We survey road and rail bridges, and I'd like us to build our own multirotor drone for photographing the underside of decks. It carries our 24-megapixel camera with its 35 mm lens: 500 g, 106 mm wide, 78 high and 72 deep, with a 1/4-20 socket. The pilot flies by hand and needs the camera's picture on the ground. The camera has to look anywhere from level to straight up with no part of the aircraft in an overhead shot, and stay level while the aircraft banks 35°. Crews take the camera off every evening, and I don't want them rebalancing anything when it goes back on.

Some jobs also need a test instrument of up to 4 kg hung underneath. We'll make its adapter to suit you. With just the camera it should hover for 0.23 h, a little under 14 minutes, and land with a fifth of the charge left. With the instrument, shorter is fine. We fly on dry days in wind up to 15 m/s, often over traffic, so one stopped motor mustn't mean it simply falls. Landings are on rubble, at up to 1 m/s with the camera on board. Keep it under 7 kg ready to fly without the instrument, and under 1.4 m across with blades turning. With the blades off it has to go in a van crate 1 m square and 550 mm high.

We'd build about twenty a year for our own crews, and our workshop must be able to replace a broken arm or leg with hand tools. We have a small workshop and the usual job shops around us: casting, printing, machining, welding, moulding, sheet metal, springs, gears, rubber, circuit boards and finishing, plus the model-aircraft and industrial catalogues. Nobody we use works carbon fibre.

**Design reasoning**

## What the bridge asks for

The pieces come to about 6.3 kg with 5 Ah packs. I size for wind at that, since a lighter aircraft leans more. The 6 Ah packs of a camera flight add 0.3 kg and the leads about 0.25 kg, so I size hover and landing at 6.9 kg.

- With the instrument and 5 Ah packs: 10.3 kg before the leads, or 101 N. For gusts I want twice that in thrust.
- Wind: with an assumed drag area of 0.1 m², 15 m/s pushes with 0.61 × 225 × 0.1 = 14 N. The aircraft leans 13° at 6.3 kg.
- Landing: 1 m/s on three uneven points.

## Rotors and camera position

| Choice | Alternative | Why it loses |
|---|---|---|
| Six 15-inch rotors | Four 18-inch | About the same disc area, but 51 N from each motor, and with one stopped, the opposite pair that is left can't hold the aircraft level |
| | Eight on the same circle | Neighbours are 325 mm apart, so 12-inch blades at most: 14% less disc area and 8% more hover power |
| Camera on top of the hub | Under the hub | Plates, booms and blades fill the overhead view |
| | Ahead of the front rotor | The disc reaches 615 mm from the centre, a long overhang for 0.5 kg |
| Straight booms | Folding booms | The frame is 895 mm across without blades, so it fits the crate unfolded |

The motors stand 425 mm from the centre and from each neighbour. Blades of 380 mm leave 45 mm between tips and sweep 1,230 mm.

## Lift and battery

I estimate 34 N and 0.67 N m for each propeller at 8,000 rpm, so six give 204 N, twice the loaded weight. A bought 3520 motor drives each one directly.

At 6.9 kg the ideal hover power over 0.68 m² of disc is 67.7^1.5 / √(2 × 1.225 × 0.68) = 432 W. At an assumed 44% overall efficiency that is about 980 W. Two 22.2 V packs in parallel feed it. Camera flights take 6 Ah packs, which hold 266 Wh. With 5 Ah packs the aircraft is 0.3 kg lighter, but hovers for only 0.8 × 222 Wh / 910 W = 0.20 h. The instrument flies on the 5 Ah packs, as its thrust has nothing to spare.

| Axis | Needs | Has |
|---|---|---|
| Rotor, loaded hover, with leads | 0.67 × 17.2/34 = 0.34 N m | 0.42 N m rated |
| Rotor, full thrust | 0.67 N m | 0.68 N m peak |
| Camera roll | under 0.4 N m | 0.85 N m rated |
| Camera tilt | under 0.45 N m | 0.85 N m rated |

Loaded hover draws about 84 A, and six motors at peak about 200 A. Each pack therefore has a 125 A fuse and an anti-spark plug rated 90 A, 120 A in bursts. Each motor has a 40 A controller.

## A frame that comes apart with hand tools

The booms are 22 × 1 mm 6061 tube. Full thrust on the 335 mm outside the root clamp gives 34 × 335 / 331 mm³ = 34 MPa and 1.7 mm of upward bend. Welded arms would be lighter, but a bent one would scrap the hub.

Split blocks, 8 mm wide, clamp the booms to two 2 mm hub plates, the motor mounts and the legs. Clamps alone would leave each motor's tilt to be set by eye. A dowel in the root saddle and one under the motor plate enter drilled holes in the boom, and set each motor's radius and plumb.

Clockwise rotors have left-hand propeller nuts, so drag tightens every nut.

## Three legs on rubble

Three feet always touch. The front feet stand 104 mm ahead of the centre and 180 mm to each side, the rear one 409 mm behind. The front legs lean inward and the rear one outward.

Each leg is a pair of 3 mm 7075-T6 trusses, 26 mm apart at the boom and touching at the foot. I estimate 480 N on a front leg in the landing. At the boom's root that is 480 × 118 / 331 = 171 MPa. The rear boom acts as a spring of 26 N/mm under about 1.4 kg, which gives 1 m/s × √(26,000 × 1.4) = 191 N and 184 MPa. The tube yields near 275 MPa.

## Packs and instrument under the hub

Posts carry a 1.5 mm deck with the power board and controllers, and below it a 2 mm tray. The packs are strapped on at 114 mm centres, with four M4 clinch nuts between them for the instrument. The 6 Ah packs may measure up to 56 × 146 × 62 mm. The 5 Ah ones have the same face and are 10 mm less deep, so one tray takes both. A 300 mm strap goes 2 × (56 + 68) = 248 mm round the deeper pack and the tray, and the rest laps. Straps included, the deeper packs clear the ground by 132 mm.

At 2 g the tray's weakest line, 46 mm of metal between windows, carries 55 N × 37 mm − 15 N × 12 mm = 1,850 N mm, or 60 MPa.

## Keeping an unbalanced camera level

Direct-drive gimbal motors need the camera's weight on both axes, hence an arm round the body and rebalancing. I put both axes under the camera, on one neck, and gear them. A servo turns each axis through 24 and 72 teeth. The aircraft pans by yawing.

Gear play would shake the picture. A torsion spring of 3.7 N mm a degree outweighs the camera over the whole range, so in steady flight the teeth stay on one flank. It winds to (55 + 45) × 3.7 = 370 N mm in roll and (30 + 90) × 3.7 = 444 N mm in tilt.

Tilt runs from −10° to 105°, so straight up is still reached with the nose 15° down. Roll is 45° each way. The roll bearings stand 29 mm apart to carry the overhung camera.

Four rubber mounts of 12 N/mm under about 1 kg give 35 Hz, well below the rotors' 77 Hz in hover.

## Materials and processes at twenty a year

No piece repays a mould or die.

| Pieces | Material | Process, and what it asks |
|---|---|---|
| Hub plates, deck, trays, motor plates | 6061, 1.5 to 3 mm | Laser: flat outlines, with most holes in the same cut |
| Leg plates | 7075-T6, 3 mm | Laser and brake: shallow bends of large radius |
| Booms | 6061 tube | Saw, and drill in one jig |
| Clamp blocks | 6061 | Mill: one bore and height; the innermost caps are longer |
| Roll post, yoke, tilt arm | 6061 | Mill: in post and yoke, both bearings share one bore |
| Spacers, washers, propeller adapters and nuts | 6061 | Turn |
| Gimbal wheels | 42CrMo4 | Turn, hob, mill the slot |
| Gimbal shafts | 420 stainless | Turn, harden, grind |
| Springs | Music wire | Coil, stress relieve, zinc |
| Power and gimbal boards | FR4 | Etch and solder |

Motors, propellers, servos, pinions, bearings, the other electronics, packs and fasteners are bought.

## Leads near blades and moving axes

Phase leads run inside the booms. The camera's picture lead is tied to the left rear boom 110 mm from the centre, because the blades start at 235 mm and a free loop could reach them. The compass sits on the rear leg, away from the pack leads. The pack plugs are the only full isolation.

## Building and mending it

1. Build each motor on its plate. The clamp bolts go in first, since the motor's rim covers their heads.
2. Screw the saddles to the bottom plate, lay in the six arms, then close with caps and top plate.
3. Hang the deck and tray, then bolt on legs and radios.
4. Fit the gimbal: cradle into yoke, then yoke into post. Each axis gets its spring, wheel and pinion once its shaft is in.
5. Strap on the packs, check each motor's direction, pull both pack plugs, and fit the propellers last.

A leg comes off with six bolts. An arm needs the gimbal off, the deck and tray held up and the top plate lifted, which is the price of trapping the booms between two plates.

## Check against the brief

| Target | Verdict |
|---|---|
| 4 kg instrument | Met by calculation for lifting and holding it: 60 MPa in the tray, which yields near 275 MPa. Thrust is 1% over twice the weight before the leads are counted and 1% short of it with them, and is to be tested. To make up the shortfall, the frame itself has to lose about 0.15 kg, as 204 N is twice the weight of 10.4 kg. Hover is then about 6 minutes |
| 0.23 h hover, a fifth left | Missed by 6%: two 6 Ah packs give 0.8 × 266 Wh / 980 W = 0.22 h. About 0.25 kg has to come off. Whether the frame can lose it, or lighter packs of a lower discharge rate can still feed the motors, has to be worked out. The efficiency is assumed, so hover is to be timed as well |
| Under 7 kg | To be weighed: 6.9 kg by estimate, with 6 Ah packs and leads |
| Under 1.4 m turning | Met: 1.23 m |
| Crate 1 m square, 550 mm high | Met: 895 mm across, about 460 mm high |
| Level to straight up, 35° of bank | Missed in wind, met in calm air: −10° to 105°, and 45°. Hovering with a 15 m/s wind from behind lifts the nose 13°, so a level shot is missed by 3° unless the aircraft turns round. That turns the camera away too, so tilt must reach −15°. Three things have to be worked out for it. The camera must sit higher and the roll post be reshaped, or the lens would strike the post and its spring on the stop there. The servo or its gearing must change, as 3 × 120° takes all of its 360° and leaves none for the stops. The tilt spring needs more wind-up, as it is slack at −15° |
| Clear overhead view | Met: looking straight up, the lens front stands over 70 mm above the blades. At 35° of bank they stay about 60° from its axis, and a 35 mm lens sees 32° at most, into the corners. Level shots may show blades, as the front disc's far tip lies only 7° below the lens axis, and 6° above it when a wind from behind lifts the nose 13° |
| No rebalancing | Met: one camera screw, and the picture and shutter leads |
| Picture on the ground | To be tested under a bridge |
| Wind of 15 m/s | To be tested; the drag area is assumed |
| One motor stopped | To be tested: four balanced rotors give 136 N, but yaw control is largely lost. The flight controller is therefore bought with motor-failure control for six rotors: it idles the opposite motor, lets the heading go and holds the aircraft level. With the instrument, each of the four then needs 0.67 × 25.9/34 = 0.51 N m, over the rated 0.42 N m, so how long the motors can bear that before they overheat has to be worked out first. Level flight on four rotors is then to be proved on a tether, with the full 4 kg hung on, before any flight over traffic |
| 1 m/s landing | To be tested by dropping |
| Dry days | Met; the gimbal and electronics have no seals |
| Hand-tool repair | Met; an arm takes longer |

Other weak spots: the motors have under 2% of torque in hand at full thrust, and I estimate little over 1 mm between camera and roll post in the worst pose. Before release, the motor current at full thrust has to be measured, and the gap worked out with tolerances and a squeezed stop buffer; if it closes, the post must be cut back.

The model below has neither the longer tilt travel nor the 0.25 kg saving, and both hold up its release.

design.py (build123d, millimetres) builds the pieces and their assembly, and ends with product, the parts list, where each made piece names the folder of its shop programs. Its other words: bodies: what moves as one, the first standing still; joins: how the copies of a body hold; joints: a tree, each at 0 in the pose drawn; couples: gears, screws, belts and cables; springs: their two ends; cables: drawn only; order: each copy with the way it comes from, and how far; show: about six seconds of the product at work; carries: the load of its use; yearly: how many are made in a year; spec: the ratings, loads, sizes and flows of such a product; drives: what moves each axis; tools: tool points with their payload; balances: it walks, flies, swims or balances. Part 1 of 3:

FILE: design.py
"""Bridge inspection hexacopter with a two-axis camera gimbal on top of its hub.

+y is forward (the red boom), +x is right. Heights in the sizes count from the plane of the boom axes.
"""

import math
from collections import defaultdict

from build123d import *


# ---------------------------------------------------------------- airframe
BOOM_HEIGHT = 280
MOTOR_R = 425
BOOM_ANGLES = (30, 90, 150, 210, 270, 330)
CLOCKWISE = (90, 210, 330)
NOSE, TAIL, RADIO_BOOM = 90, 270, 330
BOOM_D, BOOM_WALL, BOOM_FROM, BOOM_TO = 22, 1, 40, 446
PLATE, THIN = 2, 1.5
M3, M3_HOLE, M3_PITCH, M25, M25_PITCH, M4, M6_PITCH = 3, 3.4, 0.5, 2.5, 0.45, 4, 1
HEAD_HOLE, COUNTERSINK = 6.5, 6.8  # round an M3 cap head, and for ISO 10642 M3
BREAK = 0.3  # lead-in chamfer
TIGHT, BOND, REAM = 0.02, 0.04, 0.2  # of a press fit; play of a bonded seat; what a reamer takes
SQUEEZE = 0.2  # of rubber in its hole, a side

CLAMP_W, CLAMP_L, CLAMP_H, CLAMP_GAP, CLAMP_CORNER = 8, 38, 13, 1, 1.5
CLAMP_BOLT = 15  # each side of the boom
ROOT_CLAMPS = (50, 86)
CAP_L, CAP_BOLT = 50, 22  # the inner clamp's upper half, which the top plate is screwed to
DOWEL_D, BOOM_PIN_L, BOOM_PIN_HOLE = 3, 6, 3.05  # a dowel in the saddle and one under the motor plate set each motor's radius and plumb
HUB_R, HUB_LOBE, HUB_HOLE = 94, 22, 52
HUB_FACE = CLAMP_H + PLATE
HUB_WINDOW = ((60, -9, 4), (80, -17, 4), (80, 17, 4), (60, 9, 4))
HUB_SLOT = (68, 22, 14)  # radius, length and width of the top plate's slots

TIP_CLAMP = 17  # each side of the motor
BOOM_PINS = ((MOTOR_R - TIP_CLAMP, 1), (ROOT_CLAMPS[0], -1))  # radius, and on top or underneath
MOTOR_PLATE, UNDER_PLATE, UNDER_WINDOW = (44, 40, 5), (43, 39, 4.5), 22
CLIP_RELIEF = 9.5
LEAD_D, LEAD_X, LEAD_SLOT = 3, 9.8, (10.2, 4.2)  # way of the phase leads under the motor
LEAD_HOLE, LEAD_HOLE_R = 11, MOTOR_R + LEAD_X  # in the top of the boom
TAPE_W, TAPE_T = 50, 0.4
YELLOW_TAPES, RED_TAPES = ((210, 310), (330, 306)), (216, 282, 348)

# Legs: x runs the way the leg leans, from the middle of its clamps
LEGS = ((30, 339, 180), (150, 339, 180), (TAIL, 278, 0))  # boom, radius, turn
LEG_CLAMP = 19
LEG_T, LEG_BEND_R = 3, 16
LEG_FACE = CLAMP_H + LEG_T
LEG_OUTLINE = ((-23.5, 19.5, 4), (-23.5, -19, 12), (41, -150, 200), (98.5, -BOOM_HEIGHT, 42), (139, -BOOM_HEIGHT, 30),
               (148, -278, 1.5), (147, -274, 1.5), (138, -275.5, 25), (106.5, -275, 27), (23.5, -20, 20), (23.5, 19.5, 4))
LEG_WINDOWS = (((-14, 13, 2), (-14, -14, 2), (14, -14, 2), (14, 13, 2)),
               ((-12, -21, 2), (54.5, -131, 1), (18.5, -21, 2)),
               ((-12.5, -31, 1), (43, -143, 1.5), (55.5, -142, 1.5)),
               ((48, -154.5, 2), (79.5, -226, 1.5), (85.5, -226, 1.5), (61.5, -153, 2)))
LEG_SPACER_AT, LEG_FOOT_BOLT = (53.5, -148), (88, -238)
LEG_SPACER_L, SPACER_D, SPACER_BORE = 10, 6, 3.2
LEG_STATIONS = ((-26, CLAMP_H), (-137, LEG_SPACER_L / 2), (-159, LEG_SPACER_L / 2), (-231, 0))  # height and inner face at each bend

# ---------------------------------------------------------------- rotor drive, heights from the motor plate
# The motor is a 3520 outrunner, sold whole and balanced, with its shaft pressed in and its bearings preloaded
BASE_D, BASE_T, FOOT_CIRCLE = 38, 5, 25  # motor foot: four M3 on a 25 mm circle
STATOR_D, STATOR_BORE, STATOR_Z, STATOR_H, COIL_END, TEETH = 35, 14, 7.5, 20, 2, 12
CAN_D, CAN_BORE, CAN_Z = 42, 35.6, 6
BELL_UNDER, BELL_RIM, BELL_CROWN, BELL_TOP, BOSS_D = 30, 31.5, 33.5, 37, 20
VENTS, VENT_R, VENT_W, VENT_ARC = 6, 14.5, 5, 26
SHAFT_D, SHAFT_FROM, SHAFT_TO, CLIP_D, CLIP_T = 5, -2, BELL_TOP + 2, 7, 0.6
RUNNING = 0.06  # between the fixed and the turning part of a bought unit
ADAPTER_T, ADAPTER_CIRCLE, ADAPTER_SINK, ADAPTER_PILOT = 4.5, 13.5, (4.8, 2.6), 2.8
ADAPTER_HOLE = 2.7
PROP_BORE, PROP_HUB, WASHER_D, WASHER_T, NUT_GRIP = 6, 8, 18, 1.5, 7  # propeller seat: 6 mm spigot, M6; left-hand on the black ones, which turn clockwise
SPIGOT_TOP = ADAPTER_T + PROP_HUB + WASHER_T + NUT_GRIP
NUT_AF, NUT_HEX, NUT_H, NUT_NECK, NUT_TIP, NUT_OGIVE, NUT_THREAD, NUT_DEPTH = 10, 5, 14, 9.8, 1.2, 13, 8, 9.5
# 15 x 5.5 inch: 34 N and 0.67 N m at 8000 rpm, so six lift twice the aircraft with its rated load
PROP_PITCH, TOP_RPM = 140, 8000
BLADE = ((7, 11, 5.5), (20, 18, 4.6), (42, 30, 3.6), (70, 38, 3), (108, 36, 2.4), (150, 28, 1.8), (180, 17, 1.2), (190, 7, 0.8))  # radius, chord, thickness
CAMBER = 0.035  # of the chord
PROP_ANGLE = 95

# ---------------------------------------------------------------- under the hub
POST_AF, POST_L, SHORT_POST_L, POST_THREAD = 6, 30, 15, 11
POSTS = ((30, -1), (150, 1), (210, -1), (330, 1))  # the outer root bolts that carry them
DECK_Z = -HUB_FACE - POST_L
TRAY_Z = DECK_Z - THIN - POST_L
TRAY = (186, 124, 12)
TRAY_WINDOWS, TRAY_WINDOW = ((57, 38), (57, 0), (57, -38)), (24, 26, 5)
LOAD_NUTS, CLINCH_HOLE, TRAY_HOLE = (30, 30), 5.4, 24  # seat of the rated load, between the packs: four M4 clinch nuts
PACK, PACK_X, PACK_Y, PACK_CORNER = (56, 146, 62), 57, -7, 5  # 6 Ah, for camera flights; the 5 Ah packs that fly the instrument are 10 mm less deep
PACK_FRONT = PACK_Y + PACK[1] / 2
PAD, PAD_T = (42, 120, 5), 4
PACK_TOP = TRAY_Z - PLATE - PAD_T
STRAP_W, STRAP_T, STRAP_Y, STRAP_SLOT = 20, 1.5, (-13, 8), 3
BUCKLE, BUCKLE_BAR = (24, 12), 2
ESC, ESC_R = (40, 22, 9), 70
DECK_HOLE = 40
PACK_LEAD_D, GRIP_X, GRIP_SLOT, TIE_W, TIE_T = 5.5, 85, (4, 2), 3, 1  # a tie holds each pack's leads on the deck
BOARD_T, BOARD_SPACER_L, BOARD_HOLE = 1.6, 4, 3.2
POWER_BOARD_D, POWER_SCREW_R, DIAGONALS = 92, 40, (60, 120, 240, 300)
POWER_Z = DECK_Z + BOARD_SPACER_L
PACK_PAD, ESC_PAD, SIGNAL_PAD_R = (2.8, 6), (39.5, 7), 42
PACK_LEAD_HOLE, ESC_LEAD_HOLE = 4, 2.4  # for 10 AWG and 14 AWG
POWER_SOCKETS = {"controller": 240, "gimbal": 60, "video": 300}  # each on a tab of the board, facing out at the hub's rim between two booms
TAB_R, TAB_W, TAB_SCREW_R, TAB_CORNER = 92, 24, 70, 2
MOUNT_D, MOUNT_H, MOUNT_THREAD = 10, 10, 4  # the gimbal's rubber mounts
# Four hollow balls of 0.5 N/mm carry the controller's 65 g at 28 Hz, well under the rotors' 77 to 133 Hz
DAMPER_D, DAMPER_H, DAMPER_WALL, DAMPER_HOLE, DAMPER_BORE, DAMPER_LIP = 12, 10, 0.8, 5.5, 3.5, (7, 1.5)
CONTROLLER, CONTROLLER_PLATE, CONTROLLER_MOUNTS = (36, 56, 13), (44, 84, 6), (32, 72)
CONTROLLER_Z = TRAY_Z + DAMPER_H + PLATE
PLUG, PLUG_DIP, POLE_PITCH, POLE_D = (22, 40, 11), 28, 11, 6
PLUG_AT = {1: (135, 85, -88), -1: (-112, 80, -66)}  # right and left
FUSE, PACK_LEAD_Z, PACK_LEAD_PITCH = (12, 42, 9), -97, 10
FUSE_Y = PACK_FRONT + 4 + FUSE[1] / 2
ALARM, ALARM_X, ALARM_Z = (14, 9, 28), 66, -130

# ---------------------------------------------------------------- radios
SHIELD_D, SHIELD_R, SHIELD_CLAMP_R, GPS = 72, 140, 116, (36, 36, 9)
SHIELD_Z = CLAMP_H + SHORT_POST_L
RECEIVER, RECEIVER_AT, RECEIVER_CLAMP_R = (48, 12, 36), (150, -10), 112
WHIP_D, WHIP = 3, ((18, 0, -17), (18, 0, -36), (22, 20, -36), (15, 16, -166))  # the receiver's second aerial, which hangs down
RECEIVER_OUTLINE = ((-5, -20, 4), (-5, 20, 4), (6, 20, 4), (16, 6, 6), (58, 6, 4), (58, -26, 4), (14, -26, 8), (8, -20, 6))
BRACKET_OUTLINE = ((-23.5, -10.5, 4), (-23.5, -20, 4), (-7, -28, 6), (-7, -126, 5), (54, -126, 0), (54, -80, 0),
                   (30, -80, 10), (13, -62, 10), (13, -28, 6), (23.5, -20, 4), (23.5, -10.5, 4))
BRACKET_WINDOW = ((2, -118, 4), (30, -118, 4), (30, -90, 6), (2, -74, 4))
BRACKET_X, BRACKET_Z, BRACKET_END, BRACKET_CORNER, BEND_R = 60, (-126, -80), -24, 4, 6  # the flange behind the rear leg
BRACKET_SIDE, BRACKET_BACK = LEG_FACE + PLATE, BRACKET_X + PLATE
SENDER, SENDER_AT = (36, 27, 55), (55, -115.5)
CONVERTER, CONVERTER_AT = (12, 14, 24), (-3, -113)
AERIAL, AERIAL_AT = (12, 34, 16), (-5, -90)
COMPASS, COMPASS_AT = (4, 12, 16), (-17, -98)  # inside the flange, 300 mm from the camera's magnets and the pack leads
SWITCH, SWITCH_AT = (10, 14, 16), (244, 84)  # under the top plate's rim, its button outward; the long side of its case is taped, and takes the finger's push
CAMERA_TIE = (210, 110)  # holds the camera's lead on top of the left rear boom, so that its loop can't reach a propeller
TIES = ((RADIO_BOOM, 190), (RADIO_BOOM, 216), (RADIO_BOOM, 244), (TAIL, 190), (TAIL, 230), CAMERA_TIE)

# ---------------------------------------------------------------- gimbal
GIMBAL_Z, TILT_POSE = 75, 15  # the axes cross over the hub's centre
ROLL_RANGE, TILT_RANGE = (-45, 45), (-10, 105)  # level to straight up, and room to follow the aircraft's pitch
GIMBAL_MOUNTS = [(side * x, y) for x, y in ((46, 60), (8, -34)) for side in (-1, 1)]  # close at the rear, where the camera swings down
GIMBAL_PLATE_Z = HUB_FACE + MOUNT_H
GIMBAL_OUTLINE = ((-13, -39, 5), (13, -39, 5), (24, -12, 8), (69, -12, 4), (69, 41, 4), (53, 48, 5), (53, 67, 7), (-53, 67, 7), (-53, 50, 6), (-30, 36, 10), (-24, -12, 10))
GIMBAL_WINDOWS = ((0, 14, 24, 40, 6), (50, 14, 24, 30, 5))  # x, y, width, length, corner
GIMBAL_BOARD, GIMBAL_BOARD_AT, GIMBAL_BOARD_SCREWS = (32, 52, 2), (52, 14), (24, 44)
GIMBAL_BOARD_Z = GIMBAL_PLATE_Z + PLATE + BOARD_SPACER_L
GIMBAL_PLUGS = {"hub": (10, 8), "tilt": (-11.5, -10), "roll": (-11.5, 10), "sensor": (-3, -14), "shutter": (-3, 14)}
# Both axes have the same drive: z is its axis
HOUSING_T, BARREL_R, BARREL_L = 14, 9, 32  # the roll post's barrel spreads its bearings, which carry the overhung camera
AXLE_D, BEARING_OD, BEARING_W, BEARING_RACE, FLANGE_D, FLANGE_T = 6, 13, 5, 8.1, 15, 1.1  # F686ZZ
BALL_D, BALL_CIRCLE = 2, 9.5
JOURNAL, BEARING_BORE, AXLE_SEAT = AXLE_D - 0.005, BEARING_OD - 0.01, AXLE_D - TIGHT  # g5 slides in the inner rings; M7 holds the outer ones
NOSE_D, NOSE_L, SPACER_L, WAVE_T = 7.6, 1, 1.9, 0.5  # what bears on the inner rings; the wave washer as fitted
STUB_L, CROSS_PIN_D, CROSS_PIN_L = 10, 2, 14
STUB_GAP = FLANGE_T + SPACER_L
MODULE, WHEEL_TEETH, PINION_TEETH, BACKLASH = 0.5, 72, 24, 0.05
CENTRES = MODULE * (WHEEL_TEETH + PINION_TEETH) / 2
WHEEL_HUB_D, WHEEL_FROM, WHEEL_Z, WHEEL_W, WHEEL_TO = CROSS_PIN_L, FLANGE_T + WAVE_T, 15, 5, 26
WHEEL_PIN_Z = (WHEEL_Z + WHEEL_W + WHEEL_TO) / 2
STOP_R, STOP_ANGLE, STOP_D, STOP_L, BUFFER_D, STOP_SLOT = 12.6, 312, 4, 30, 6, 6.4  # the buffer meets the slot's end a degree past the range
STOP_DEPTH = STOP_L - WHEEL_Z - WHEEL_W
# A torsion spring of 3.7 N mm a degree outweighs the camera everywhere in the range: the gears, the servo's own too, stay on one flank,
# the servo holds 0.35 N m at most, and without power the camera sinks forward onto the buffer
WIRE_D, FREE_R, FREE_WRAP, COIL_PITCH, COIL_Z, COIL_START = 1.7, 9.1, 6.75 * 360, 1.8, 1.2, 150  # music wire EN 10270-1 DH
ROLL_WIND_UP, TILT_WIND_UP = 55, 30  # both axes take the same spring; it is fitted with less on the tilt axis, whose travel winds it further
SPRING_LEVERS, SPRING_TAIL, ANCHOR_L, ANCHOR_DEPTH = (18, 8.5), 4, 10, 6  # the legs lie on dowels in the housing and in the wheel
SERVO, SERVO_X, SERVO_TOP, SERVO_CORNER, SERVO_LUGS, LUG_T, SERVO_PLAY = (36, 15, 29), -9.5, 8, 2.5, 44, 2.5, 0.2
SPLINE_D, SPLINE_TOP, SPLINE_THREAD, PINION_Z, PINION_W = 5.9, 12.5, 7, 8.5, 7  # 25-tooth servo spline; heights from the servo's lugs
SPLINE_TEETH, SPLINE_DEPTH, SPLINE_PLAY = 25, 0.25, 0.04  # the pinion slides on by hand, and its screw clamps it to the spline's end
LUG_THREAD, FOOT_THREAD, FOOT_DRILLED = 7, 7, 8.5
ROLL_FACE_Y = 66
YOKE_NOSE = ROLL_FACE_Y - BARREL_L - STUB_GAP
YOKE_OUTLINE = ((7, BARREL_R, 9), (-10, BARREL_R, 8), (-14, 6.5, 6), (-YOKE_NOSE, 6.5, 1), (-YOKE_NOSE, -8, 3), (-36, -14, 3), (-36, -35, 3), (17, -35, 3), (17, -18, 6))
POST_FOOT = GIMBAL_PLATE_Z + PLATE - GIMBAL_Z
ROLL_POST_OUTLINE = ((6, 9.5, 9), (-4, 9.5, 9), (-40, -17, 8), (-40, POST_FOOT, 1), (-30, POST_FOOT, 1), (-30, -37, 7), (11, -37, 7), (11, POST_FOOT, 1), (21, POST_FOOT, 1), (21, -14, 8))
ROLL_POST_SCREWS = (-35, 16)
ARM_X, ARM_TOP, ARM_HUB_R = HOUSING_T / 2 + STUB_GAP, 19, CROSS_PIN_L / 2
ARM_OUTLINE = ((-ARM_HUB_R, -ARM_HUB_R, 5), (ARM_HUB_R, -ARM_HUB_R, 5), (ARM_HUB_R, 4, 6.5), (27, 9, 2), (27, ARM_TOP, 1), (0, ARM_TOP, 1), (-ARM_HUB_R, 4, 6))
ARM_SCREWS = [(ARM_X + STUB_L / 2, y) for y in (7, 22)]
CAMERA_TRAY, CAMERA_TRAY_AT, CAMERA_TRAY_T, CAMERA_PAD_T = (56, 34, 4), (10, 17), 3, 1
TRIPOD_D, TRIPOD_PITCH, TRIPOD_HOLE, TRIPOD_AT = 6.35, 1.27, 6.6, (-6, 18)  # 1/4-20 UNC, 5 mm into the camera's socket; the body's middle lies over the roll axis
CAMERA_Z = ARM_TOP + CAMERA_TRAY_T + CAMERA_PAD_T
CAMERA_LEFT, CAMERA_RIGHT, CAMERA_BACK, CAMERA_DEPTH, CAMERA_H, GRIP_FRONT, LENS_D, LENS_Z, LENS_FRONT = -47, 59, 16, 28, 59, 28, 54, 29.5, 46
FINDER_Z, FINDER_TOP = 65, 76
SENSOR, SENSOR_AT = (14, 20, 4), (29, 21)
TRIGGER, TRIGGER_AT = (14, 10, 14), (58, 24)

ON_FLOOR = (Align.CENTER, Align.CENTER, Align.MIN)
HANGING = (Align.CENTER, Align.CENTER, Align.MAX)


# ================================================================ sketches
def polar(radius, angle, across=0):
    a = math.radians(angle)
    return radius * math.cos(a) - across * math.sin(a), radius * math.sin(a) + across * math.cos(a)


def rounded(corners):
    """A polygon of (x, y, corner radius)."""
    if sum(a[0] * b[1] - b[0] * a[1] for a, b in zip(corners, [*corners[1:], corners[0]])) < 0:
        corners = corners[::-1]
    with BuildSketch() as face:
        Polygon(*[c[:2] for c in corners], align=None)
        for x, y, radius in corners:
            if radius:
                fillet(face.vertices().sort_by_distance((x, y, 0))[0], radius)
    return face.sketch


def half_section(profile):
    """A profile of (radius, z), standing ready to revolve about z."""
    return Plane.XZ * rounded([(r, z, 0) for r, z in profile])


def ring_profile(outer, bore, z0, z1, edge=BREAK):
    return [(bore / 2, z0), (outer / 2 - edge, z0), (outer / 2, z0 + edge), (outer / 2, z1 - edge), (outer / 2 - edge, z1), (bore / 2, z1)]


def blind_hole(d, depth, core, drilled):
    """A tapped or reamed hole along +z, and the drilled hole that runs on under it."""
    with BuildPart() as hole:
        revolve(half_section([(0, 0), (d / 2, 0), (d / 2, depth), (core / 2, depth), (core / 2, drilled), (0, drilled + core / 2 * math.tan(math.radians(20)))]))
    return hole.part


def arc_slot(radius, angle, sweep, width):
    with BuildSketch() as slot:
        with BuildLine(mode=Mode.PRIVATE) as middle:
            CenterArc((0, 0), radius, angle - sweep / 2, sweep)
        SlotArc(middle.line.edge(), width)
    return slot.sketch


def gear_outline(teeth):
    """Involute teeth of 20 degrees, the first on +x."""
    pitch = MODULE * teeth / 2
    base, root, tip = pitch * math.cos(math.radians(20)), pitch - 1.25 * MODULE, pitch + MODULE
    involute = lambda r: math.tan(a := math.acos(min(base / r, 1))) - a
    half = lambda r: math.degrees((math.pi * MODULE / 2 - BACKLASH) / 2 / pitch + involute(pitch) - involute(r))
    edges = []
    for at in (360 * k / teeth for k in range(teeth)):
        edges += [Edge.make_three_point_arc(*[polar(r, at - half(r)) for r in (root, pitch, tip)]), Edge.make_line(polar(tip, at - half(tip)), polar(tip, at + half(tip))),
                  Edge.make_three_point_arc(*[polar(r, at + half(r)) for r in (tip, pitch, root)]), Edge.make_line(polar(root, at + half(root)), polar(root, at + 360 / teeth - half(root)))]
    return Face(Wire(edges))


def spline_outline(play=0):
    """The servo's spline, with grooves of 90 degrees; with play, the pinion's socket."""
    radius, flank = (SPLINE_D + play) / 2, 1.2 * SPLINE_DEPTH
    with BuildSketch() as spline:
        Circle(radius)
        with PolarLocations(radius - SPLINE_DEPTH, SPLINE_TEETH):
            Polygon((0, 0), (flank, -flank), (flank, flank), align=None, mode=Mode.SUBTRACT)
    return spline.sketch


def hub_outline():
    return rounded([(*polar(HUB_R, angle, side * HUB_LOBE), 8) for angle in BOOM_ANGLES for side in (-1, 1)])


SADDLE_SCREWS, ROOT_BOLTS = ([polar(r, angle, side * CLAMP_BOLT) for angle in BOOM_ANGLES for side in (-1, 1)] for r in ROOT_CLAMPS)
CAP_SCREWS = [polar(ROOT_CLAMPS[0], angle, side * CAP_BOLT) for angle in BOOM_ANGLES for side in (-1, 1)]
POST_PLACES = [polar(ROOT_CLAMPS[1], angle, side * CLAMP_BOLT) for angle, side in POSTS]
POWER_SCREWS = [polar(POWER_SCREW_R, angle) for angle in DIAGONALS] + [polar(TAB_SCREW_R, angle) for angle in POWER_SOCKETS.values()]
FOOT_SCREWS = [polar(FOOT_CIRCLE / 2, 45 + 90 * k) for k in range(4)]
ADAPTER_SCREWS = [polar(ADAPTER_CIRCLE / 2, 60 + 120 * k) for k in range(3)]
TIP_BOLTS = [(x * TIP_CLAMP, y * CLAMP_BOLT) for x in (-1, 1) for y in (-1, 1)]
LUG_SCREWS = [(SERVO_X + side * SERVO_LUGS / 2, -CENTRES) for side in (-1, 1)]
LEG_BOLTS = [(x * LEG_CLAMP, z * CLAMP_BOLT) for x in (-1, 1) for z in (-1, 1)]
STOP = polar(STOP_R, STOP_ANGLE)


def wound_coil(wind_up):
    """Radius and degrees of wrap of the spring as it is fitted."""
    wrap = FREE_WRAP + wind_up
    return round(FREE_R * FREE_WRAP / wrap, 1), wrap


def spring_dowels(wind_up, pose=0):
    """Where the dowels under the spring's legs stand: in the housing, and in the wheel."""
    radius, wrap = wound_coil(wind_up)
    radius += (WIRE_D + DOWEL_D) / 2
    return polar(radius, COIL_START, SPRING_LEVERS[0]), polar(radius, COIL_START - wrap + pose, -SPRING_LEVERS[1])


# ================================================================ airframe
def make_boom():
    with BuildPart() as boom:
        with BuildSketch(Plane.YZ.offset(BOOM_FROM)):
            Circle(BOOM_D / 2)
            Circle(BOOM_D / 2 - BOOM_WALL, mode=Mode.SUBTRACT)
        extrude(amount=BOOM_TO - BOOM_FROM)
        with Locations((LEAD_HOLE_R, 0, 0)):
            Cylinder(LEAD_HOLE / 2, BOOM_D, align=ON_FLOOR, mode=Mode.SUBTRACT)
        with Locations([(x, 0, side * BOOM_D / 2) for x, side in BOOM_PINS]):
            Cylinder(BOOM_PIN_HOLE / 2, BOOM_D / 2, mode=Mode.SUBTRACT)
    return boom.part


def clamp_profile(length=CLAMP_L):
    with BuildSketch() as profile:
        add(rounded([(-length / 2, CLAMP_GAP / 2, 0), (length / 2, CLAMP_GAP / 2, 0), (length / 2, CLAMP_H, CLAMP_CORNER), (-length / 2, CLAMP_H, CLAMP_CORNER)]))
        Circle(BOOM_D / 2, mode=Mode.SUBTRACT)
    return profile.sketch


def make_clamp_half(hole=M3_HOLE, length=CLAMP_L):
    with BuildPart() as clamp:
        extrude(Plane.YZ * clamp_profile(length), amount=CLAMP_W / 2, both=True)
        with GridLocations(0, 2 * CLAMP_BOLT, 1, 2):
            Hole(hole / 2)
    return clamp.part


def make_pinned_clamp_half(hole=M3_HOLE):
    with BuildPart() as clamp:
        add(make_clamp_half(hole))
        Hole((DOWEL_D - TIGHT) / 2)
    return clamp.part


def make_clamp_saddle():
    """The tapped half at a boom's inner end, which holds the boom on the bottom plate while the top plate is off."""
    return make_pinned_clamp_half(M3)


def make_root_cap():
    with BuildPart() as cap:
        add(make_clamp_half(length=CAP_L))
        with GridLocations(0, 2 * CAP_BOLT, 1, 2):
            Hole(M3 / 2)
    return cap.part


def make_bottom_plate():
    with BuildPart() as plate:
        with BuildSketch():
            add(hub_outline())
            Circle(HUB_HOLE / 2, mode=Mode.SUBTRACT)
            with PolarLocations(0, len(BOOM_ANGLES)):
                add(rounded(HUB_WINDOW), mode=Mode.SUBTRACT)
        extrude(amount=PLATE)
        with Locations(SADDLE_SCREWS + ROOT_BOLTS):
            Hole(M3_HOLE / 2)
    return plate.part


def make_top_plate():
    with BuildPart() as plate:
        with BuildSketch():
            add(hub_outline())
            Circle(HUB_HOLE / 2, mode=Mode.SUBTRACT)
            with PolarLocations(0, 2):
                add(rounded(HUB_WINDOW), mode=Mode.SUBTRACT)
            with PolarLocations(HUB_SLOT[0], len(BOOM_ANGLES), BOOM_ANGLES[0]):
                SlotOverall(*HUB_SLOT[1:], mode=Mode.SUBTRACT)
        extrude(amount=PLATE)
        with Locations(ROOT_BOLTS + CAP_SCREWS + GIMBAL_MOUNTS):
            Hole(M3_HOLE / 2)
        with Locations(SADDLE_SCREWS):
            Hole(HEAD_HOLE / 2)
    return plate.part


def make_motor_plate():
    with BuildPart() as plate:
        with BuildSketch():
            RectangleRounded(*MOTOR_PLATE)
            Circle(CLIP_RELIEF / 2, mode=Mode.SUBTRACT)
            with Locations((LEAD_X, 0)):
                SlotOverall(*LEAD_SLOT, rotation=90, mode=Mode.SUBTRACT)
        extrude(amount=PLATE)
        with Locations(FOOT_SCREWS + TIP_BOLTS):
            Hole(M3_HOLE / 2)
    return plate.part


def make_under_plate():
    with BuildPart() as plate:
        with BuildSketch():
            RectangleRounded(*UNDER_PLATE)
            Circle(UNDER_WINDOW / 2, mode=Mode.SUBTRACT)
        extrude(amount=THIN)
        with Locations(TIP_BOLTS):
            Hole(M3_HOLE / 2)
    return plate.part


def leg_truss(height=lambda z: z):
    """The leg from the side; height gives where each level lies."""
    with BuildSketch() as truss:
        add(rounded([(x, height(z), r) for x, z, r in LEG_OUTLINE]))
        for window in LEG_WINDOWS:
            add(rounded([(x, height(z), r) for x, z, r in window]), mode=Mode.SUBTRACT)
        with Locations([(x, height(z)) for x, z in (*LEG_BOLTS, LEG_SPACER_AT, LEG_FOOT_BOLT)]):
            Circle(M3_HOLE / 2, mode=Mode.SUBTRACT)
    return truss.sketch


def make_leg_plate_a():
    inner = [(CLAMP_H, 2 * CLAMP_BOLT, 0), *[(y, z, LEG_BEND_R) for z, y in LEG_STATIONS], (0, -BOOM_HEIGHT - 5, 0)]
    with BuildPart() as leg:
        extrude(Plane.YZ * rounded(inner + [(y + LEG_T, z, r) for y, z, r in reversed(inner)]), amount=BOOM_HEIGHT, both=True)
        extrude(Plane.XZ * leg_truss(), amount=2 * CLAMP_H, both=True, mode=Mode.INTERSECT)
    return leg.part


def make_leg_plate_b():
    with BuildPart() as leg:
        add(make_leg_plate_a())
        mirror(about=Plane.XZ, mode=Mode.REPLACE)
    return leg.part


def make_ring(outer, bore, length, edge=BREAK, start=0):
    with BuildPart() as ring:
        revolve(half_section(ring_profile(outer, bore, start, start + length, edge)))
    return ring.part


def make_leg_spacer():
    return make_ring(SPACER_D, SPACER_BORE, LEG_SPACER_L)


def make_board_spacer():
    return make_ring(SPACER_D + 0.5, SPACER_BORE, BOARD_SPACER_L)


def make_post(length=POST_L):
    with BuildPart() as post:
        with BuildSketch():
            RegularPolygon(POST_AF / 2, 6, major_radius=False)
        extrude(amount=length)
        Hole((M3 - M3_PITCH) / 2)
        with Locations((0, 0, 0), (0, 0, length)):
            Hole(M3 / 2, POST_THREAD)
    return post.part


def make_short_post():
    return make_post(SHORT_POST_L)


# ================================================================ rotor drive
ADAPTER_OUTSIDE = [(BOSS_D / 2 - BREAK, 0), (BOSS_D / 2, BREAK), (BOSS_D / 2, ADAPTER_T - BREAK), (BOSS_D / 2 - BREAK, ADAPTER_T),
                   (PROP_BORE / 2, ADAPTER_T), (PROP_BORE / 2, SPIGOT_TOP - 0.7), (PROP_BORE / 2 - 0.7, SPIGOT_TOP)]


def make_motor_base():
    """Foot and bearing tube. The phase leads leave through one slot; cooling air enters through all."""
    bore, tube, top = (SHAFT_D + RUNNING) / 2, STATOR_BORE / 2, BELL_UNDER - RUNNING
    with BuildPart() as base:
        revolve(half_section([(bore, 0), (BASE_D / 2 - 0.5, 0), (BASE_D / 2, 0.5), (BASE_D / 2, BASE_T - 0.5), (BASE_D / 2 - 0.5, BASE_T), (tube, BASE_T), (tube, top), (bore, top)]))
        with BuildSketch():
            with PolarLocations(LEAD_X, 4):
                SlotOverall(*LEAD_SLOT, rotation=90)
        extrude(amount=BASE_T, mode=Mode.SUBTRACT)
        with Locations(FOOT_SCREWS):
            Cylinder(M3 / 2, BASE_T, align=ON_FLOOR, mode=Mode.SUBTRACT)
    return base.part


def make_bell():
    """All that turns in the motor: bell, can with its magnets, shaft and clip."""
    shaft, can, boss = SHAFT_D / 2, CAN_D / 2, BOSS_D / 2
    with BuildPart() as bell:
        revolve(half_section([(0, SHAFT_FROM), (shaft, SHAFT_FROM), (shaft, -CLIP_T), (CLIP_D / 2, -CLIP_T), (CLIP_D / 2, -RUNNING), (shaft, -RUNNING), (shaft, BELL_UNDER),
                              (CAN_BORE / 2, BELL_UNDER), (CAN_BORE / 2, CAN_Z), (can - BREAK, CAN_Z), (can, CAN_Z + BREAK),
                              (can, BELL_UNDER - BREAK), (can - BREAK, BELL_UNDER), (can, BELL_UNDER + BREAK), (can, BELL_RIM), (boss + 2, BELL_CROWN), (boss, BELL_CROWN),
                              (boss, BELL_TOP - BREAK), (boss - BREAK, BELL_TOP), (shaft - TIGHT / 2, BELL_TOP), (shaft - TIGHT / 2, SHAFT_TO - BREAK), (shaft - BREAK, SHAFT_TO), (0, SHAFT_TO)]))
        with BuildSketch(Plane.XY.offset(BELL_UNDER)):
            with PolarLocations(0, VENTS):
                add(arc_slot(VENT_R, 180 / VENTS, VENT_ARC, VENT_W))
        extrude(amount=BELL_TOP - BELL_UNDER, mode=Mode.SUBTRACT)
        with Locations([(x, y, BELL_TOP) for x, y in ADAPTER_SCREWS]):
            Hole(M25 / 2, BELL_TOP - BELL_UNDER)
    return bell.part


def make_adapter():
    with BuildPart() as adapter:
        revolve(half_section([(0, 0), *ADAPTER_OUTSIDE, (0, SPIGOT_TOP)]))
        Cylinder(SHAFT_D / 2, ADAPTER_PILOT, align=ON_FLOOR, mode=Mode.SUBTRACT)
        with Locations([(x, y, ADAPTER_T) for x, y in ADAPTER_SCREWS]):
            CounterBoreHole(ADAPTER_HOLE / 2, ADAPTER_SINK[0] / 2, ADAPTER_SINK[1], ADAPTER_T)
    return adapter.part


def make_prop_washer():
    return make_ring(WASHER_D, PROP_BORE + 0.2, WASHER_T)


def make_prop_nut():
    with BuildPart() as nut:
        with BuildSketch():
            RegularPolygon(NUT_AF / 2, 6, major_radius=False)
        extrude(amount=NUT_HEX)
        with BuildSketch(Plane.XZ):
            with BuildLine():
                RadiusArc((NUT_NECK / 2, NUT_HEX), (NUT_TIP, NUT_H), -NUT_OGIVE)
                Polyline((NUT_TIP, NUT_H), (0, NUT_H), (0, NUT_HEX), (NUT_NECK / 2, NUT_HEX))
            make_face()
        revolve()
        add(blind_hole(PROP_BORE, NUT_THREAD, PROP_BORE - M6_PITCH, NUT_DEPTH), mode=Mode.SUBTRACT)
    return nut.part


def make_stator():
    with BuildPart() as stator:
        with BuildSketch(Plane.XY.offset(STATOR_Z)):
            Circle(STATOR_D / 2)
            Circle(STATOR_D / 2 - 1.3, mode=Mode.SUBTRACT)
            with PolarLocations(STATOR_D / 2, TEETH, 180 / TEETH):
                Rectangle(4, 1.8, mode=Mode.SUBTRACT)
            with PolarLocations(12.5, TEETH):
                Rectangle(8, 2.6)
            Circle(9.2)
            Circle(STATOR_BORE / 2, mode=Mode.SUBTRACT)
        extrude(amount=STATOR_H)
        with PolarLocations(0, TEETH):
            with Locations((12.75, 0, STATOR_Z + STATOR_H / 2)):
                Box(6.1, 4.8, STATOR_H + 2 * COIL_END)
    return stator.part


def blade_section(radius, chord, thickness):
    angle = min(math.degrees(math.atan(PROP_PITCH / (2 * math.pi * radius))), 24, 8 + radius * 0.6)
    aerofoil = ((0.42, 0), (0.3, 0.4), (0.05, 0.45), (-0.3, 0.25), (-0.58, 0), (-0.3, -0.25), (0.05, -0.45), (0.3, -0.4))
    camber = lambda u: 4 * CAMBER * chord * (0.42 - u) * (0.58 + u)
    points = [Vector(radius, *polar(u * chord, angle, v * thickness + camber(u))) + Vector(0, 0, PROP_HUB / 2) for u, v in aerofoil]
    return Face(Wire([Edge.make_spline(points[:5]), Edge.make_spline(points[4:] + points[:1])]))


def make_propeller_ccw():
    with BuildPart() as blade:
        loft([blade_section(*station) for station in BLADE])
    with BuildPart() as propeller:
        Cylinder(BOSS_D / 2, PROP_HUB, align=ON_FLOOR)
        with PolarLocations(0, 2):
            add(blade.part)
        Hole((PROP_BORE + 0.05) / 2)
    return propeller.part


def make_propeller_cw():
    with BuildPart() as propeller:
        add(make_propeller_ccw())
        mirror(about=Plane.XZ, mode=Mode.REPLACE)
    return propeller.part


# ================================================================ deck and tray
def make_deck():
    with BuildPart() as deck:
        with BuildSketch():
            add(hub_outline())
            Circle(DECK_HOLE / 2, mode=Mode.SUBTRACT)
            with GridLocations(2 * GRIP_X, 2 * PACK_PAD[1] + PACK_LEAD_D + GRIP_SLOT[1], 2, 2):
                Rectangle(*GRIP_SLOT, mode=Mode.SUBTRACT)
            with Locations([Rot(0, 0, angle + 30) for angle in BOOM_ANGLES if angle + 30 not in POWER_SOCKETS.values()]):
                add(rounded(HUB_WINDOW), mode=Mode.SUBTRACT)
        extrude(amount=THIN)
        with Locations(POST_PLACES + POWER_SCREWS):
            Hole(M3_HOLE / 2)
    return deck.part


def make_battery_tray():
    with BuildPart() as tray:
        with BuildSketch():
            RectangleRounded(*TRAY)
            Circle(TRAY_HOLE / 2, mode=Mode.SUBTRACT)
            with Locations([(side * x, y) for x, y in TRAY_WINDOWS for side in (-1, 1)]):
                RectangleRounded(*TRAY_WINDOW, mode=Mode.SUBTRACT)
            with Locations([(side * PACK_X + edge * (PACK[0] + STRAP_SLOT) / 2, sum(STRAP_Y) / 2) for side in (-1, 1) for edge in (-1, 1)]):
                RectangleRounded(STRAP_SLOT, STRAP_Y[1] - STRAP_Y[0] + STRAP_W + 2, 1, mode=Mode.SUBTRACT)
        extrude(amount=PLATE)
        with Locations(POST_PLACES):
            Hole(M3_HOLE / 2)
        with GridLocations(*CONTROLLER_MOUNTS, 2, 2):
            Hole(DAMPER_HOLE / 2)
        with GridLocations(*LOAD_NUTS, 2, 2):
            Hole(CLINCH_HOLE / 2)
    return tray.part


def make_pack_pad():
    with BuildPart() as pad:
        with BuildSketch():
            RectangleRounded(*PAD)
        extrude(amount=PAD_T)
    return pad.part


def make_controller_plate():
    with BuildPart() as plate:
        with BuildSketch():
            RectangleRounded(*CONTROLLER_PLATE)
        extrude(amount=PLATE)
        with GridLocations(*CONTROLLER_MOUNTS, 2, 2):
            Hole(DAMPER_HOLE / 2)
    return plate.part


def make_power_board():
    with BuildPart() as board:
        with BuildSketch() as outline:
            Circle(POWER_BOARD_D / 2)
            for angle in POWER_SOCKETS.values():
                Rectangle(TAB_R, TAB_W, rotation=angle, align=(Align.MIN, Align.CENTER))
            fillet([v for v in outline.vertices() if abs(v.Y) > 1], TAB_CORNER)
        extrude(amount=BOARD_T)
        with Locations(POWER_SCREWS):
            Hole(BOARD_HOLE / 2)
        with GridLocations(2 * PACK_PAD[0], 2 * PACK_PAD[1], 2, 2):
            Hole(PACK_LEAD_HOLE / 2)
        with Locations([polar(ESC_PAD[0], angle, side * ESC_PAD[1]) for angle in BOOM_ANGLES for side in (-1, 1)]):
            Hole(ESC_LEAD_HOLE / 2)
    return board.part


# ================================================================ radio mounts
def make_shield_disc():
    with BuildPart() as disc:
        Cylinder(SHIELD_D / 2, THIN, align=ON_FLOOR)
        with Locations([(SHIELD_CLAMP_R - SHIELD_R, side * CLAMP_BOLT) for side in (-1, 1)]):
            Hole(M3_HOLE / 2)
    return disc.part


def make_receiver_plate():
    with BuildPart() as plate:
        extrude(rounded(RECEIVER_OUTLINE), amount=THIN)
        with GridLocations(0, 2 * CLAMP_BOLT, 1, 2):
            Hole(M3_HOLE / 2)
    return plate.part


def bracket_web():
    with BuildSketch() as web:
        add(rounded(BRACKET_OUTLINE))
        add(rounded(BRACKET_WINDOW), mode=Mode.SUBTRACT)
        with Locations([(side * LEG_CLAMP, -CLAMP_BOLT) for side in (-1, 1)]):
            Circle(M3_HOLE / 2, mode=Mode.SUBTRACT)
    return web.sketch


def make_video_bracket():
    face, start = LEG_FACE, BRACKET_X - BEND_R
    with BuildPart() as bracket:
        extrude(Plane.XZ.offset(-face) * bracket_web(), amount=-PLATE)
        flange = rounded([(start - 1, face, 0), (BRACKET_X, face, BEND_R), (BRACKET_X, BRACKET_END, 0), (BRACKET_BACK, BRACKET_END, 0),
                          (BRACKET_BACK, BRACKET_SIDE, BEND_R + PLATE), (start - 1, BRACKET_SIDE, 0)])
        extrude(Plane.XY.offset(BRACKET_Z[0]) * flange, amount=BRACKET_Z[1] - BRACKET_Z[0])
        fillet(bracket.edges().filter_by(Axis.X).group_by(Axis.Y)[0], BRACKET_CORNER)
    return bracket.part


# ================================================================ gimbal
def make_gimbal_plate():
    with BuildPart() as plate:
        with BuildSketch():
            add(rounded(GIMBAL_OUTLINE))
            for x, y, *size in GIMBAL_WINDOWS:
                with Locations((x, y)):
                    RectangleRounded(*size, mode=Mode.SUBTRACT)
        extrude(amount=PLATE)
        with Locations(GIMBAL_MOUNTS + [(-x, ROLL_FACE_Y - HOUSING_T / 2) for x in ROLL_POST_SCREWS]):
            Hole(M3_HOLE / 2)
        with Locations(GIMBAL_BOARD_AT):
            with GridLocations(*GIMBAL_BOARD_SCREWS, 2, 2):
                Hole(M3_HOLE / 2)
    return plate.part


def make_gimbal_board():
    with BuildPart() as board:
        with BuildSketch():
            RectangleRounded(*GIMBAL_BOARD)
        extrude(amount=BOARD_T)
        with GridLocations(*GIMBAL_BOARD_SCREWS, 2, 2):
            Hole(BOARD_HOLE / 2)
    return board.part


def servo_window():
    with BuildSketch() as window:
        with Locations((SERVO_X, -CENTRES)):
            RectangleRounded(SERVO[0] + 2 * SERVO_PLAY, SERVO[1] + 2 * SERVO_PLAY, SERVO_CORNER + SERVO_PLAY)
    return window.sketch


def make_housing(outline, length, wind_up):
    """One bore for two flanged bearings, the servo's window and lug threads, and the seats of the stop pin and the spring's dowel."""
    bore = BEARING_BORE / 2
    with BuildPart() as housing:
        extrude(rounded(outline), amount=-HOUSING_T)
        if length > HOUSING_T:
            Cylinder(BARREL_R, length, align=HANGING)
        extrude(servo_window(), amount=-HOUSING_T, mode=Mode.SUBTRACT)
        revolve(half_section([(0, 0), (bore + BREAK, 0), (bore, -BREAK), (bore, BREAK - length), (bore + BREAK, -length), (0, -length)]), mode=Mode.SUBTRACT)
        with Locations(LUG_SCREWS):
            Hole(M3 / 2, LUG_THREAD)
            Hole((M3 - M3_PITCH) / 2, HOUSING_T)
        for spot, d, depth in ((STOP, STOP_D, STOP_DEPTH), (spring_dowels(wind_up)[0], DOWEL_D, ANCHOR_DEPTH)):
            with Locations(Plane(spot, z_dir=(0, 0, -1))):
                add(blind_hole(d - TIGHT, depth, d - REAM, depth + 1), mode=Mode.SUBTRACT)
    return housing.part


def make_roll_post():
    with BuildPart() as post:
        add(make_housing(ROLL_POST_OUTLINE, BARREL_L, ROLL_WIND_UP))
        with Locations([Plane((x, POST_FOOT, -HOUSING_T / 2), z_dir=(0, 1, 0)) for x in ROLL_POST_SCREWS]):
            add(blind_hole(M3, FOOT_THREAD, M3 - M3_PITCH, FOOT_DRILLED), mode=Mode.SUBTRACT)
    return post.part


def make_roll_yoke():
    with BuildPart() as yoke:
        add(make_housing(YOKE_OUTLINE, HOUSING_T, TILT_WIND_UP))
        with Locations(Plane((-YOKE_NOSE, 0, -HOUSING_T / 2), z_dir=(1, 0, 0))):
            add(blind_hole(AXLE_SEAT, STUB_L, AXLE_D - REAM, STUB_L + 1), mode=Mode.SUBTRACT)
        with Locations((STUB_L / 2 - YOKE_NOSE, 0)):
            Hole(CROSS_PIN_D / 2, HOUSING_T)
    return yoke.part


def make_tilt_arm():
    with BuildPart() as arm:
        extrude(Plane.YZ.offset(ARM_X) * rounded(ARM_OUTLINE), amount=STUB_L)
        with Locations(Plane.YZ.offset(ARM_X)):
            Cylinder(AXLE_SEAT / 2, STUB_L, align=ON_FLOOR, mode=Mode.SUBTRACT)
        with Locations(Plane.XZ.shift_origin((ARM_X + STUB_L / 2, 0, 0))):
            Cylinder(CROSS_PIN_D / 2, CROSS_PIN_L + 1, mode=Mode.SUBTRACT)
        with Locations([Plane((x, y, ARM_TOP), z_dir=(0, 0, -1)) for x, y in ARM_SCREWS]):
            add(blind_hole(M3, FOOT_THREAD, M3 - M3_PITCH, FOOT_DRILLED), mode=Mode.SUBTRACT)
    return arm.part


def shaft_end(housing):
    return -housing - STUB_GAP - STUB_L


def make_gimbal_shaft(housing=HOUSING_T):
    """Pressed and pinned into the link that it turns; the wheel slides on last and is pinned."""
    with BuildPart() as shaft:
        revolve(half_section(ring_profile(JOURNAL, 0, shaft_end(housing), WHEEL_TO)))
        with Locations([Plane.YZ.shift_origin((0, 0, z)) for z in (WHEEL_PIN_Z, shaft_end(housing) + STUB_L / 2)]):
            Cylinder(CROSS_PIN_D / 2, CROSS_PIN_L, mode=Mode.SUBTRACT)
    return shaft.part


def make_roll_shaft():
    return make_gimbal_shaft(BARREL_L)


WHEEL_HUB = [(NOSE_D / 2, WHEEL_FROM), (NOSE_D / 2, WHEEL_FROM + NOSE_L), (WHEEL_HUB_D / 2, WHEEL_FROM + NOSE_L), (WHEEL_HUB_D / 2, WHEEL_Z)]


def stop_slot(travel):
    return arc_slot(STOP_R, STOP_ANGLE + sum(travel) / 2, travel[1] - travel[0], STOP_SLOT)


def make_gimbal_wheel(travel=TILT_RANGE, pose=TILT_POSE, wind_up=TILT_WIND_UP):
    with BuildPart() as wheel:
        extrude(Plane.XY.offset(WHEEL_Z) * gear_outline(WHEEL_TEETH), amount=WHEEL_W)
        revolve(half_section([(0, WHEEL_FROM), *WHEEL_HUB, (WHEEL_HUB_D / 2, WHEEL_TO), (0, WHEEL_TO)]))
        extrude(stop_slot(travel), amount=WHEEL_Z + WHEEL_W, mode=Mode.SUBTRACT)
        Hole(AXLE_D / 2)
        with Locations(spring_dowels(wind_up, pose)[1]):
            Hole((DOWEL_D - TIGHT) / 2)
        with Locations(Plane.YZ.shift_origin((0, 0, WHEEL_PIN_Z))):
            Cylinder(CROSS_PIN_D / 2, CROSS_PIN_L, mode=Mode.SUBTRACT)
    return wheel.part


def make_roll_wheel():
    return make_gimbal_wheel(ROLL_RANGE, 0, ROLL_WIND_UP)


def spring_wire(wind_up):
    """The wire's middle line: the housing's leg, the left-hand coil and the wheel's leg."""
    radius, wrap = wound_coil(wind_up)
    coil = Edge.make_helix(COIL_PITCH, COIL_PITCH * wrap / 360, radius, lefthand=True).moved(Pos(0, 0, COIL_Z) * Rot(0, 0, COIL_START))
    fixed, moving = (Vector(polar(0, angle, lever + SPRING_TAIL)) for angle, lever in zip((COIL_START, COIL_START - wrap), SPRING_LEVERS))
    return [Edge.make_line(coil @ 0 + fixed, coil @ 0), coil, Edge.make_line(coil @ 1, coil @ 1 - moving)]


def make_preload_spring(wind_up=TILT_WIND_UP):
    fixed, coil, moving = spring_wire(wind_up)
    with BuildPart() as spring:
        with BuildSketch(Plane(coil @ 0, z_dir=coil % 0)):
            Circle(WIRE_D / 2)
        sweep(path=coil, is_frenet=True)
        first, last = spring.faces().filter_by(GeomType.PLANE).sort_by(Axis.Z)
        extrude(first, amount=fixed.length, dir=-(fixed % 0))
        extrude(last, amount=moving.length, dir=moving % 0)
    return spring.part


def make_roll_preload_spring():
    return make_preload_spring(ROLL_WIND_UP)


def make_bearing_spacer():
    return make_ring(NOSE_D, AXLE_D + 0.1, SPACER_L, BREAK / 2)


def camera_seat():
    with BuildSketch() as seat:
        with Locations(CAMERA_TRAY_AT):
            RectangleRounded(*CAMERA_TRAY)
        with Locations(TRIPOD_AT):
            Circle(TRIPOD_HOLE / 2, mode=Mode.SUBTRACT)
    return seat.sketch


def make_camera_tray():
    with BuildPart() as tray:
        extrude(camera_seat(), amount=CAMERA_TRAY_T)
        with Locations([(x, y, CAMERA_TRAY_T) for x, y in ARM_SCREWS]):
            CounterSinkHole(M3_HOLE / 2, COUNTERSINK / 2, counter_sink_angle=90)
    return tray.part


def make_camera_pad():
    with BuildPart() as pad:
        extrude(camera_seat(), amount=CAMERA_PAD_T)
    return pad.part


# ================================================================ bought units
def make_case(size, corner=2):
    with BuildPart() as case:
        Box(*size)
        fillet(case.edges(), corner)
    return case.part

def make_servo_case():
    with BuildPart() as servo:
        with BuildSketch(Plane.XY.offset(SERVO_TOP)):
            with Locations((SERVO_X, 0)):
                RectangleRounded(*SERVO[:2], SERVO_CORNER)
        extrude(amount=-SERVO[2])
        with BuildSketch():
            with Locations((SERVO_X, 0)):
                RectangleRounded(SERVO_LUGS + 7, SERVO[1] - 1, 2)
        extrude(amount=LUG_T)
        with Locations([(x, 0) for x, _ in LUG_SCREWS]):
            Hole(BOARD_HOLE / 2)
        with Locations((0, 0, SERVO_TOP)):
            Cylinder((SPLINE_D + RUNNING) / 2, 8, align=HANGING, mode=Mode.SUBTRACT)
    return servo.part


def make_servo_output():
    with BuildPart() as output:
        with Locations((0, 0, SERVO_TOP - 8)):
            Cylinder(SPLINE_D / 2, SERVO_TOP, align=ON_FLOOR)
        extrude(Plane.XY.offset(SERVO_TOP) * spline_outline(), amount=SPLINE_TOP - SERVO_TOP)
        revolve(half_section([(SPLINE_D / 2 - BREAK, SPLINE_TOP), (SPLINE_D / 2 + BREAK, SPLINE_TOP - 2 * BREAK), (SPLINE_D / 2 + BREAK, SPLINE_TOP)]), mode=Mode.SUBTRACT)
        with Locations((0, 0, SPLINE_TOP)):
            Cylinder(M3 / 2, SPLINE_THREAD, align=HANGING, mode=Mode.SUBTRACT)
    return output.part


def make_pinion():
    with BuildPart() as pinion:
        extrude(Plane.XY.offset(PINION_Z) * gear_outline(PINION_TEETH), amount=PINION_W)
        extrude(spline_outline(SPLINE_PLAY), amount=SPLINE_TOP, mode=Mode.SUBTRACT)
        with Locations((0, 0, PINION_Z)):
            Cone(SPLINE_D / 2 + BREAK, SPLINE_D / 2 - BREAK, 2 * BREAK, align=ON_FLOOR, mode=Mode.SUBTRACT)
        Hole(BOARD_HOLE / 2)
    return pinion.part


def make_camera():
    """Mirrorless body and lens about the tripod socket; the lens looks along +y."""
    back, front = -CAMERA_BACK, CAMERA_DEPTH - CAMERA_BACK
    rear = Plane.XZ.offset(CAMERA_BACK)
    with BuildPart() as camera:
        extrude(rounded([(CAMERA_LEFT, back, 4), (CAMERA_RIGHT, back, 5), (CAMERA_RIGHT, GRIP_FRONT, 9), (36, GRIP_FRONT, 9), (33, front, 3), (CAMERA_LEFT, front, 4)]), amount=CAMERA_H)
        fillet(camera.edges().group_by(Axis.Z)[-1], 2)
        # viewfinder housing, eyecup and hot shoe
        extrude(rear.offset(-1) * rounded([(-22, CAMERA_H - 3, 0), (22, CAMERA_H - 3, 0), (14, FINDER_TOP, 3), (-14, FINDER_TOP, 3)]), amount=3 - CAMERA_DEPTH - 4)
        with BuildSketch(rear.offset(-2)):
            with Locations((0, FINDER_Z)):
                RectangleRounded(38, 25, 9)
        extrude(amount=12)
        with BuildSketch(rear.offset(10)):
            with Locations((0, FINDER_Z)):
                RectangleRounded(20, 14, 3)
        extrude(amount=-3, mode=Mode.SUBTRACT)
        with Locations((0, 0, FINDER_TOP)):
            Box(19, 18, 2, align=ON_FLOOR)
        # screen, control wheel, buttons and thumb rest
        with BuildSketch(rear):
            with Locations((-8, 27)):
                RectangleRounded(68, 47, 2)
            with Locations((39, 22)):
                Circle(8.5)
            with Locations((34, 7), (46, 7), (34, 37), (34, 48)):
                Circle(2.8)
            with Locations((49, 46)):
                RectangleRounded(11, 18, 3)
        extrude(amount=2)
        # mode dial, exposure dial and shutter button
        for x, y, d, h in ((30, -4, 17, 8), (50, -5, 16, 7), (48, 18, 10, 4)):
            with Locations((x, y, CAMERA_H)):
                Cylinder(d / 2, h, align=ON_FLOOR)
        # HDMI plug and strap lug
        with Locations((CAMERA_LEFT, -3, 32)):
            Box(36, 6, 12)
        with Locations((CAMERA_LEFT, -4, 53)):
            Box(8, 3, 6)
        # lens
        with BuildSketch(Plane.XY.offset(LENS_Z)):
            Polygon((0, front - 1), (LENS_D / 2 + 1, front - 1), (LENS_D / 2 + 1, front + 5), (LENS_D / 2 - 1, front + 6), (LENS_D / 2 - 1, front + 14), (LENS_D / 2, front + 14),
                    (LENS_D / 2, LENS_FRONT - 6), (LENS_D / 2 - 2, LENS_FRONT - 5), (LENS_D / 2 - 2, LENS_FRONT), (21, LENS_FRONT), (13, LENS_FRONT - 4), (7, LENS_FRONT - 2.5), (0, LENS_FRONT - 2), align=None)
        revolve(axis=Axis((0, 0, LENS_Z), (0, 1, 0)))
        Cylinder(TRIPOD_D / 2, 6.5, align=ON_FLOOR, mode=Mode.SUBTRACT)
    return camera.part


def make_tripod_screw():
    with BuildPart() as screw:
        Cylinder(7, 4, align=ON_FLOOR)
        with PolarLocations(7.3, 12):
            Cylinder(1, 4, align=ON_FLOOR, mode=Mode.SUBTRACT)
        Cylinder(TRIPOD_D / 2, CAMERA_TRAY_T + CAMERA_PAD_T + 5, align=HANGING)
    return screw.part


def make_pack():
    with BuildPart() as pack:
        with BuildSketch(Plane.XZ):
            RectangleRounded(PACK[0], PACK[2], PACK_CORNER)
        extrude(amount=PACK[1] / 2, both=True)
        fillet(pack.edges().group_by(Axis.Y)[0] + pack.edges().group_by(Axis.Y)[-1], 2.5)
        with BuildSketch(Plane.XZ.offset(PACK[1] / 2)):  # the end pad, where the shrink sleeve leaves it bare
            RectangleRounded(PACK[0] - 14, PACK[2] - 10, 12)
        extrude(amount=-0.8, mode=Mode.SUBTRACT)
    return pack.part


def make_strap():
    x, top, bottom = PACK[0] / 2, TRAY_Z, PACK_TOP - PACK[2]
    loop = lambda t: rounded([(-x - t, bottom - t, PACK_CORNER + t), (x + t, bottom - t, PACK_CORNER + t), (x + t, top + t, t), (-x - t, top + t, t)])
    with BuildPart() as strap:
        extrude(Plane.XZ * loop(STRAP_T), amount=STRAP_W / 2, both=True)
        with Locations((0, 0, bottom - STRAP_T)):  # the lapped end
            Box(PACK[0] - 2 * PACK_CORNER, STRAP_W, STRAP_T, align=HANGING)
        extrude(Plane.XZ * loop(0), amount=STRAP_W, both=True, mode=Mode.SUBTRACT)
    return strap.part


def make_strap_buckle():
    with BuildPart() as buckle:
        with BuildSketch(Plane.YZ):
            RectangleRounded(*BUCKLE, 1.5 * BUCKLE_BAR)
            RectangleRounded(*[size - 2 * BUCKLE_BAR for size in BUCKLE], BUCKLE_BAR / 2, mode=Mode.SUBTRACT)
        extrude(amount=-BUCKLE_BAR)
    return buckle.part


def make_pack_plug():
    """Plug and socket as mated; the chamfered side keys the minus pole."""
    w, h = PLUG[0] / 2, PLUG[2] / 2
    with BuildPart() as plug:
        extrude(Plane.XZ * rounded([(w, -h, 1.5), (w, h, 1.5), (3 - w, h, 1.5), (-w, h - 3, 1.5), (-w, 3 - h, 1.5), (3 - w, -h, 1.5)]), amount=PLUG[1] / 2, both=True)
        with Locations(Plane.XZ):
            with GridLocations(POLE_PITCH, 0, 2, 1):
                Hole(POLE_D / 2)
    return plug.part


def make_plug_contact():
    with BuildPart() as contact:
        Cylinder(POLE_D / 2, PLUG[1], rotation=(90, 0, 0))
    return contact.part


def make_speed_controller():
    with BuildPart() as esc:
        add(make_case(ESC, 1.5))
        with Locations((4, 0, ESC[2] / 2)):  # ribs of the heat spreader
            with GridLocations(0, 3.5, 1, 5):
                Box(24, 1.5, 1.6, mode=Mode.SUBTRACT)
    return esc.part


def make_flight_controller():
    with BuildPart() as controller:
        add(make_case(CONTROLLER))
        with Locations((0, 0, 0)):  # sockets
            with GridLocations(12, CONTROLLER[1], 3, 2):
                Box(9, 2, 5, mode=Mode.SUBTRACT)
    return controller.part


def make_receiver():
    x, under = RECEIVER[0] / 2, (CLAMP_H + THIN + RECEIVER[1] / 2, -BOOM_D / 2 - 1.5 - RECEIVER_AT[1])
    with BuildPart() as receiver:
        add(make_case(RECEIVER))
        with BuildLine() as whisker:
            FilletPolyline((x - 1, 0, -6), (x + 5, 0, -6), (x + 9, *under), (x + 76, *under), (x + 84, under[0] + 22, under[1] - 17), radius=4)
        with BuildSketch(Plane.YZ.shift_origin((0, 0, -6)).offset(x - 1)):
            Circle(0.8)
        sweep(path=whisker.line)
        with BuildLine() as whip:
            FilletPolyline(*WHIP, radius=3 * WHIP_D)
        with BuildSketch(Plane(WHIP[0])):
            Circle(WHIP_D / 2)
        sweep(path=whip.line)
    return receiver.part


def make_aerial():
    with BuildPart() as aerial:
        add(make_case(AERIAL))
        with Locations(Plane.XZ.offset(AERIAL[1] / 2 - 1)):
            Cylinder(3, 8, align=ON_FLOOR)
            Cylinder(0.8, 26, align=ON_FLOOR)
    return aerial.part


def make_safety_switch():
    with BuildPart() as switch:
        add(make_case(SWITCH, 1))
        Cylinder(3.5, SWITCH[2] / 2 + 2, align=ON_FLOOR)
    return switch.part


def make_rubber_mount():
    with BuildPart() as mount:
        revolve(half_section([(0, 0), (MOUNT_D / 2, 0), (MOUNT_D / 2, 2), (MOUNT_D / 2 - 0.8, MOUNT_H / 2), (MOUNT_D / 2, MOUNT_H - 2), (MOUNT_D / 2, MOUNT_H), (0, MOUNT_H)]))
        with Locations((0, 0, 0), (0, 0, MOUNT_H)):
            Cylinder(M3 / 2, 2 * MOUNT_THREAD + 1, mode=Mode.SUBTRACT)
    return mount.part
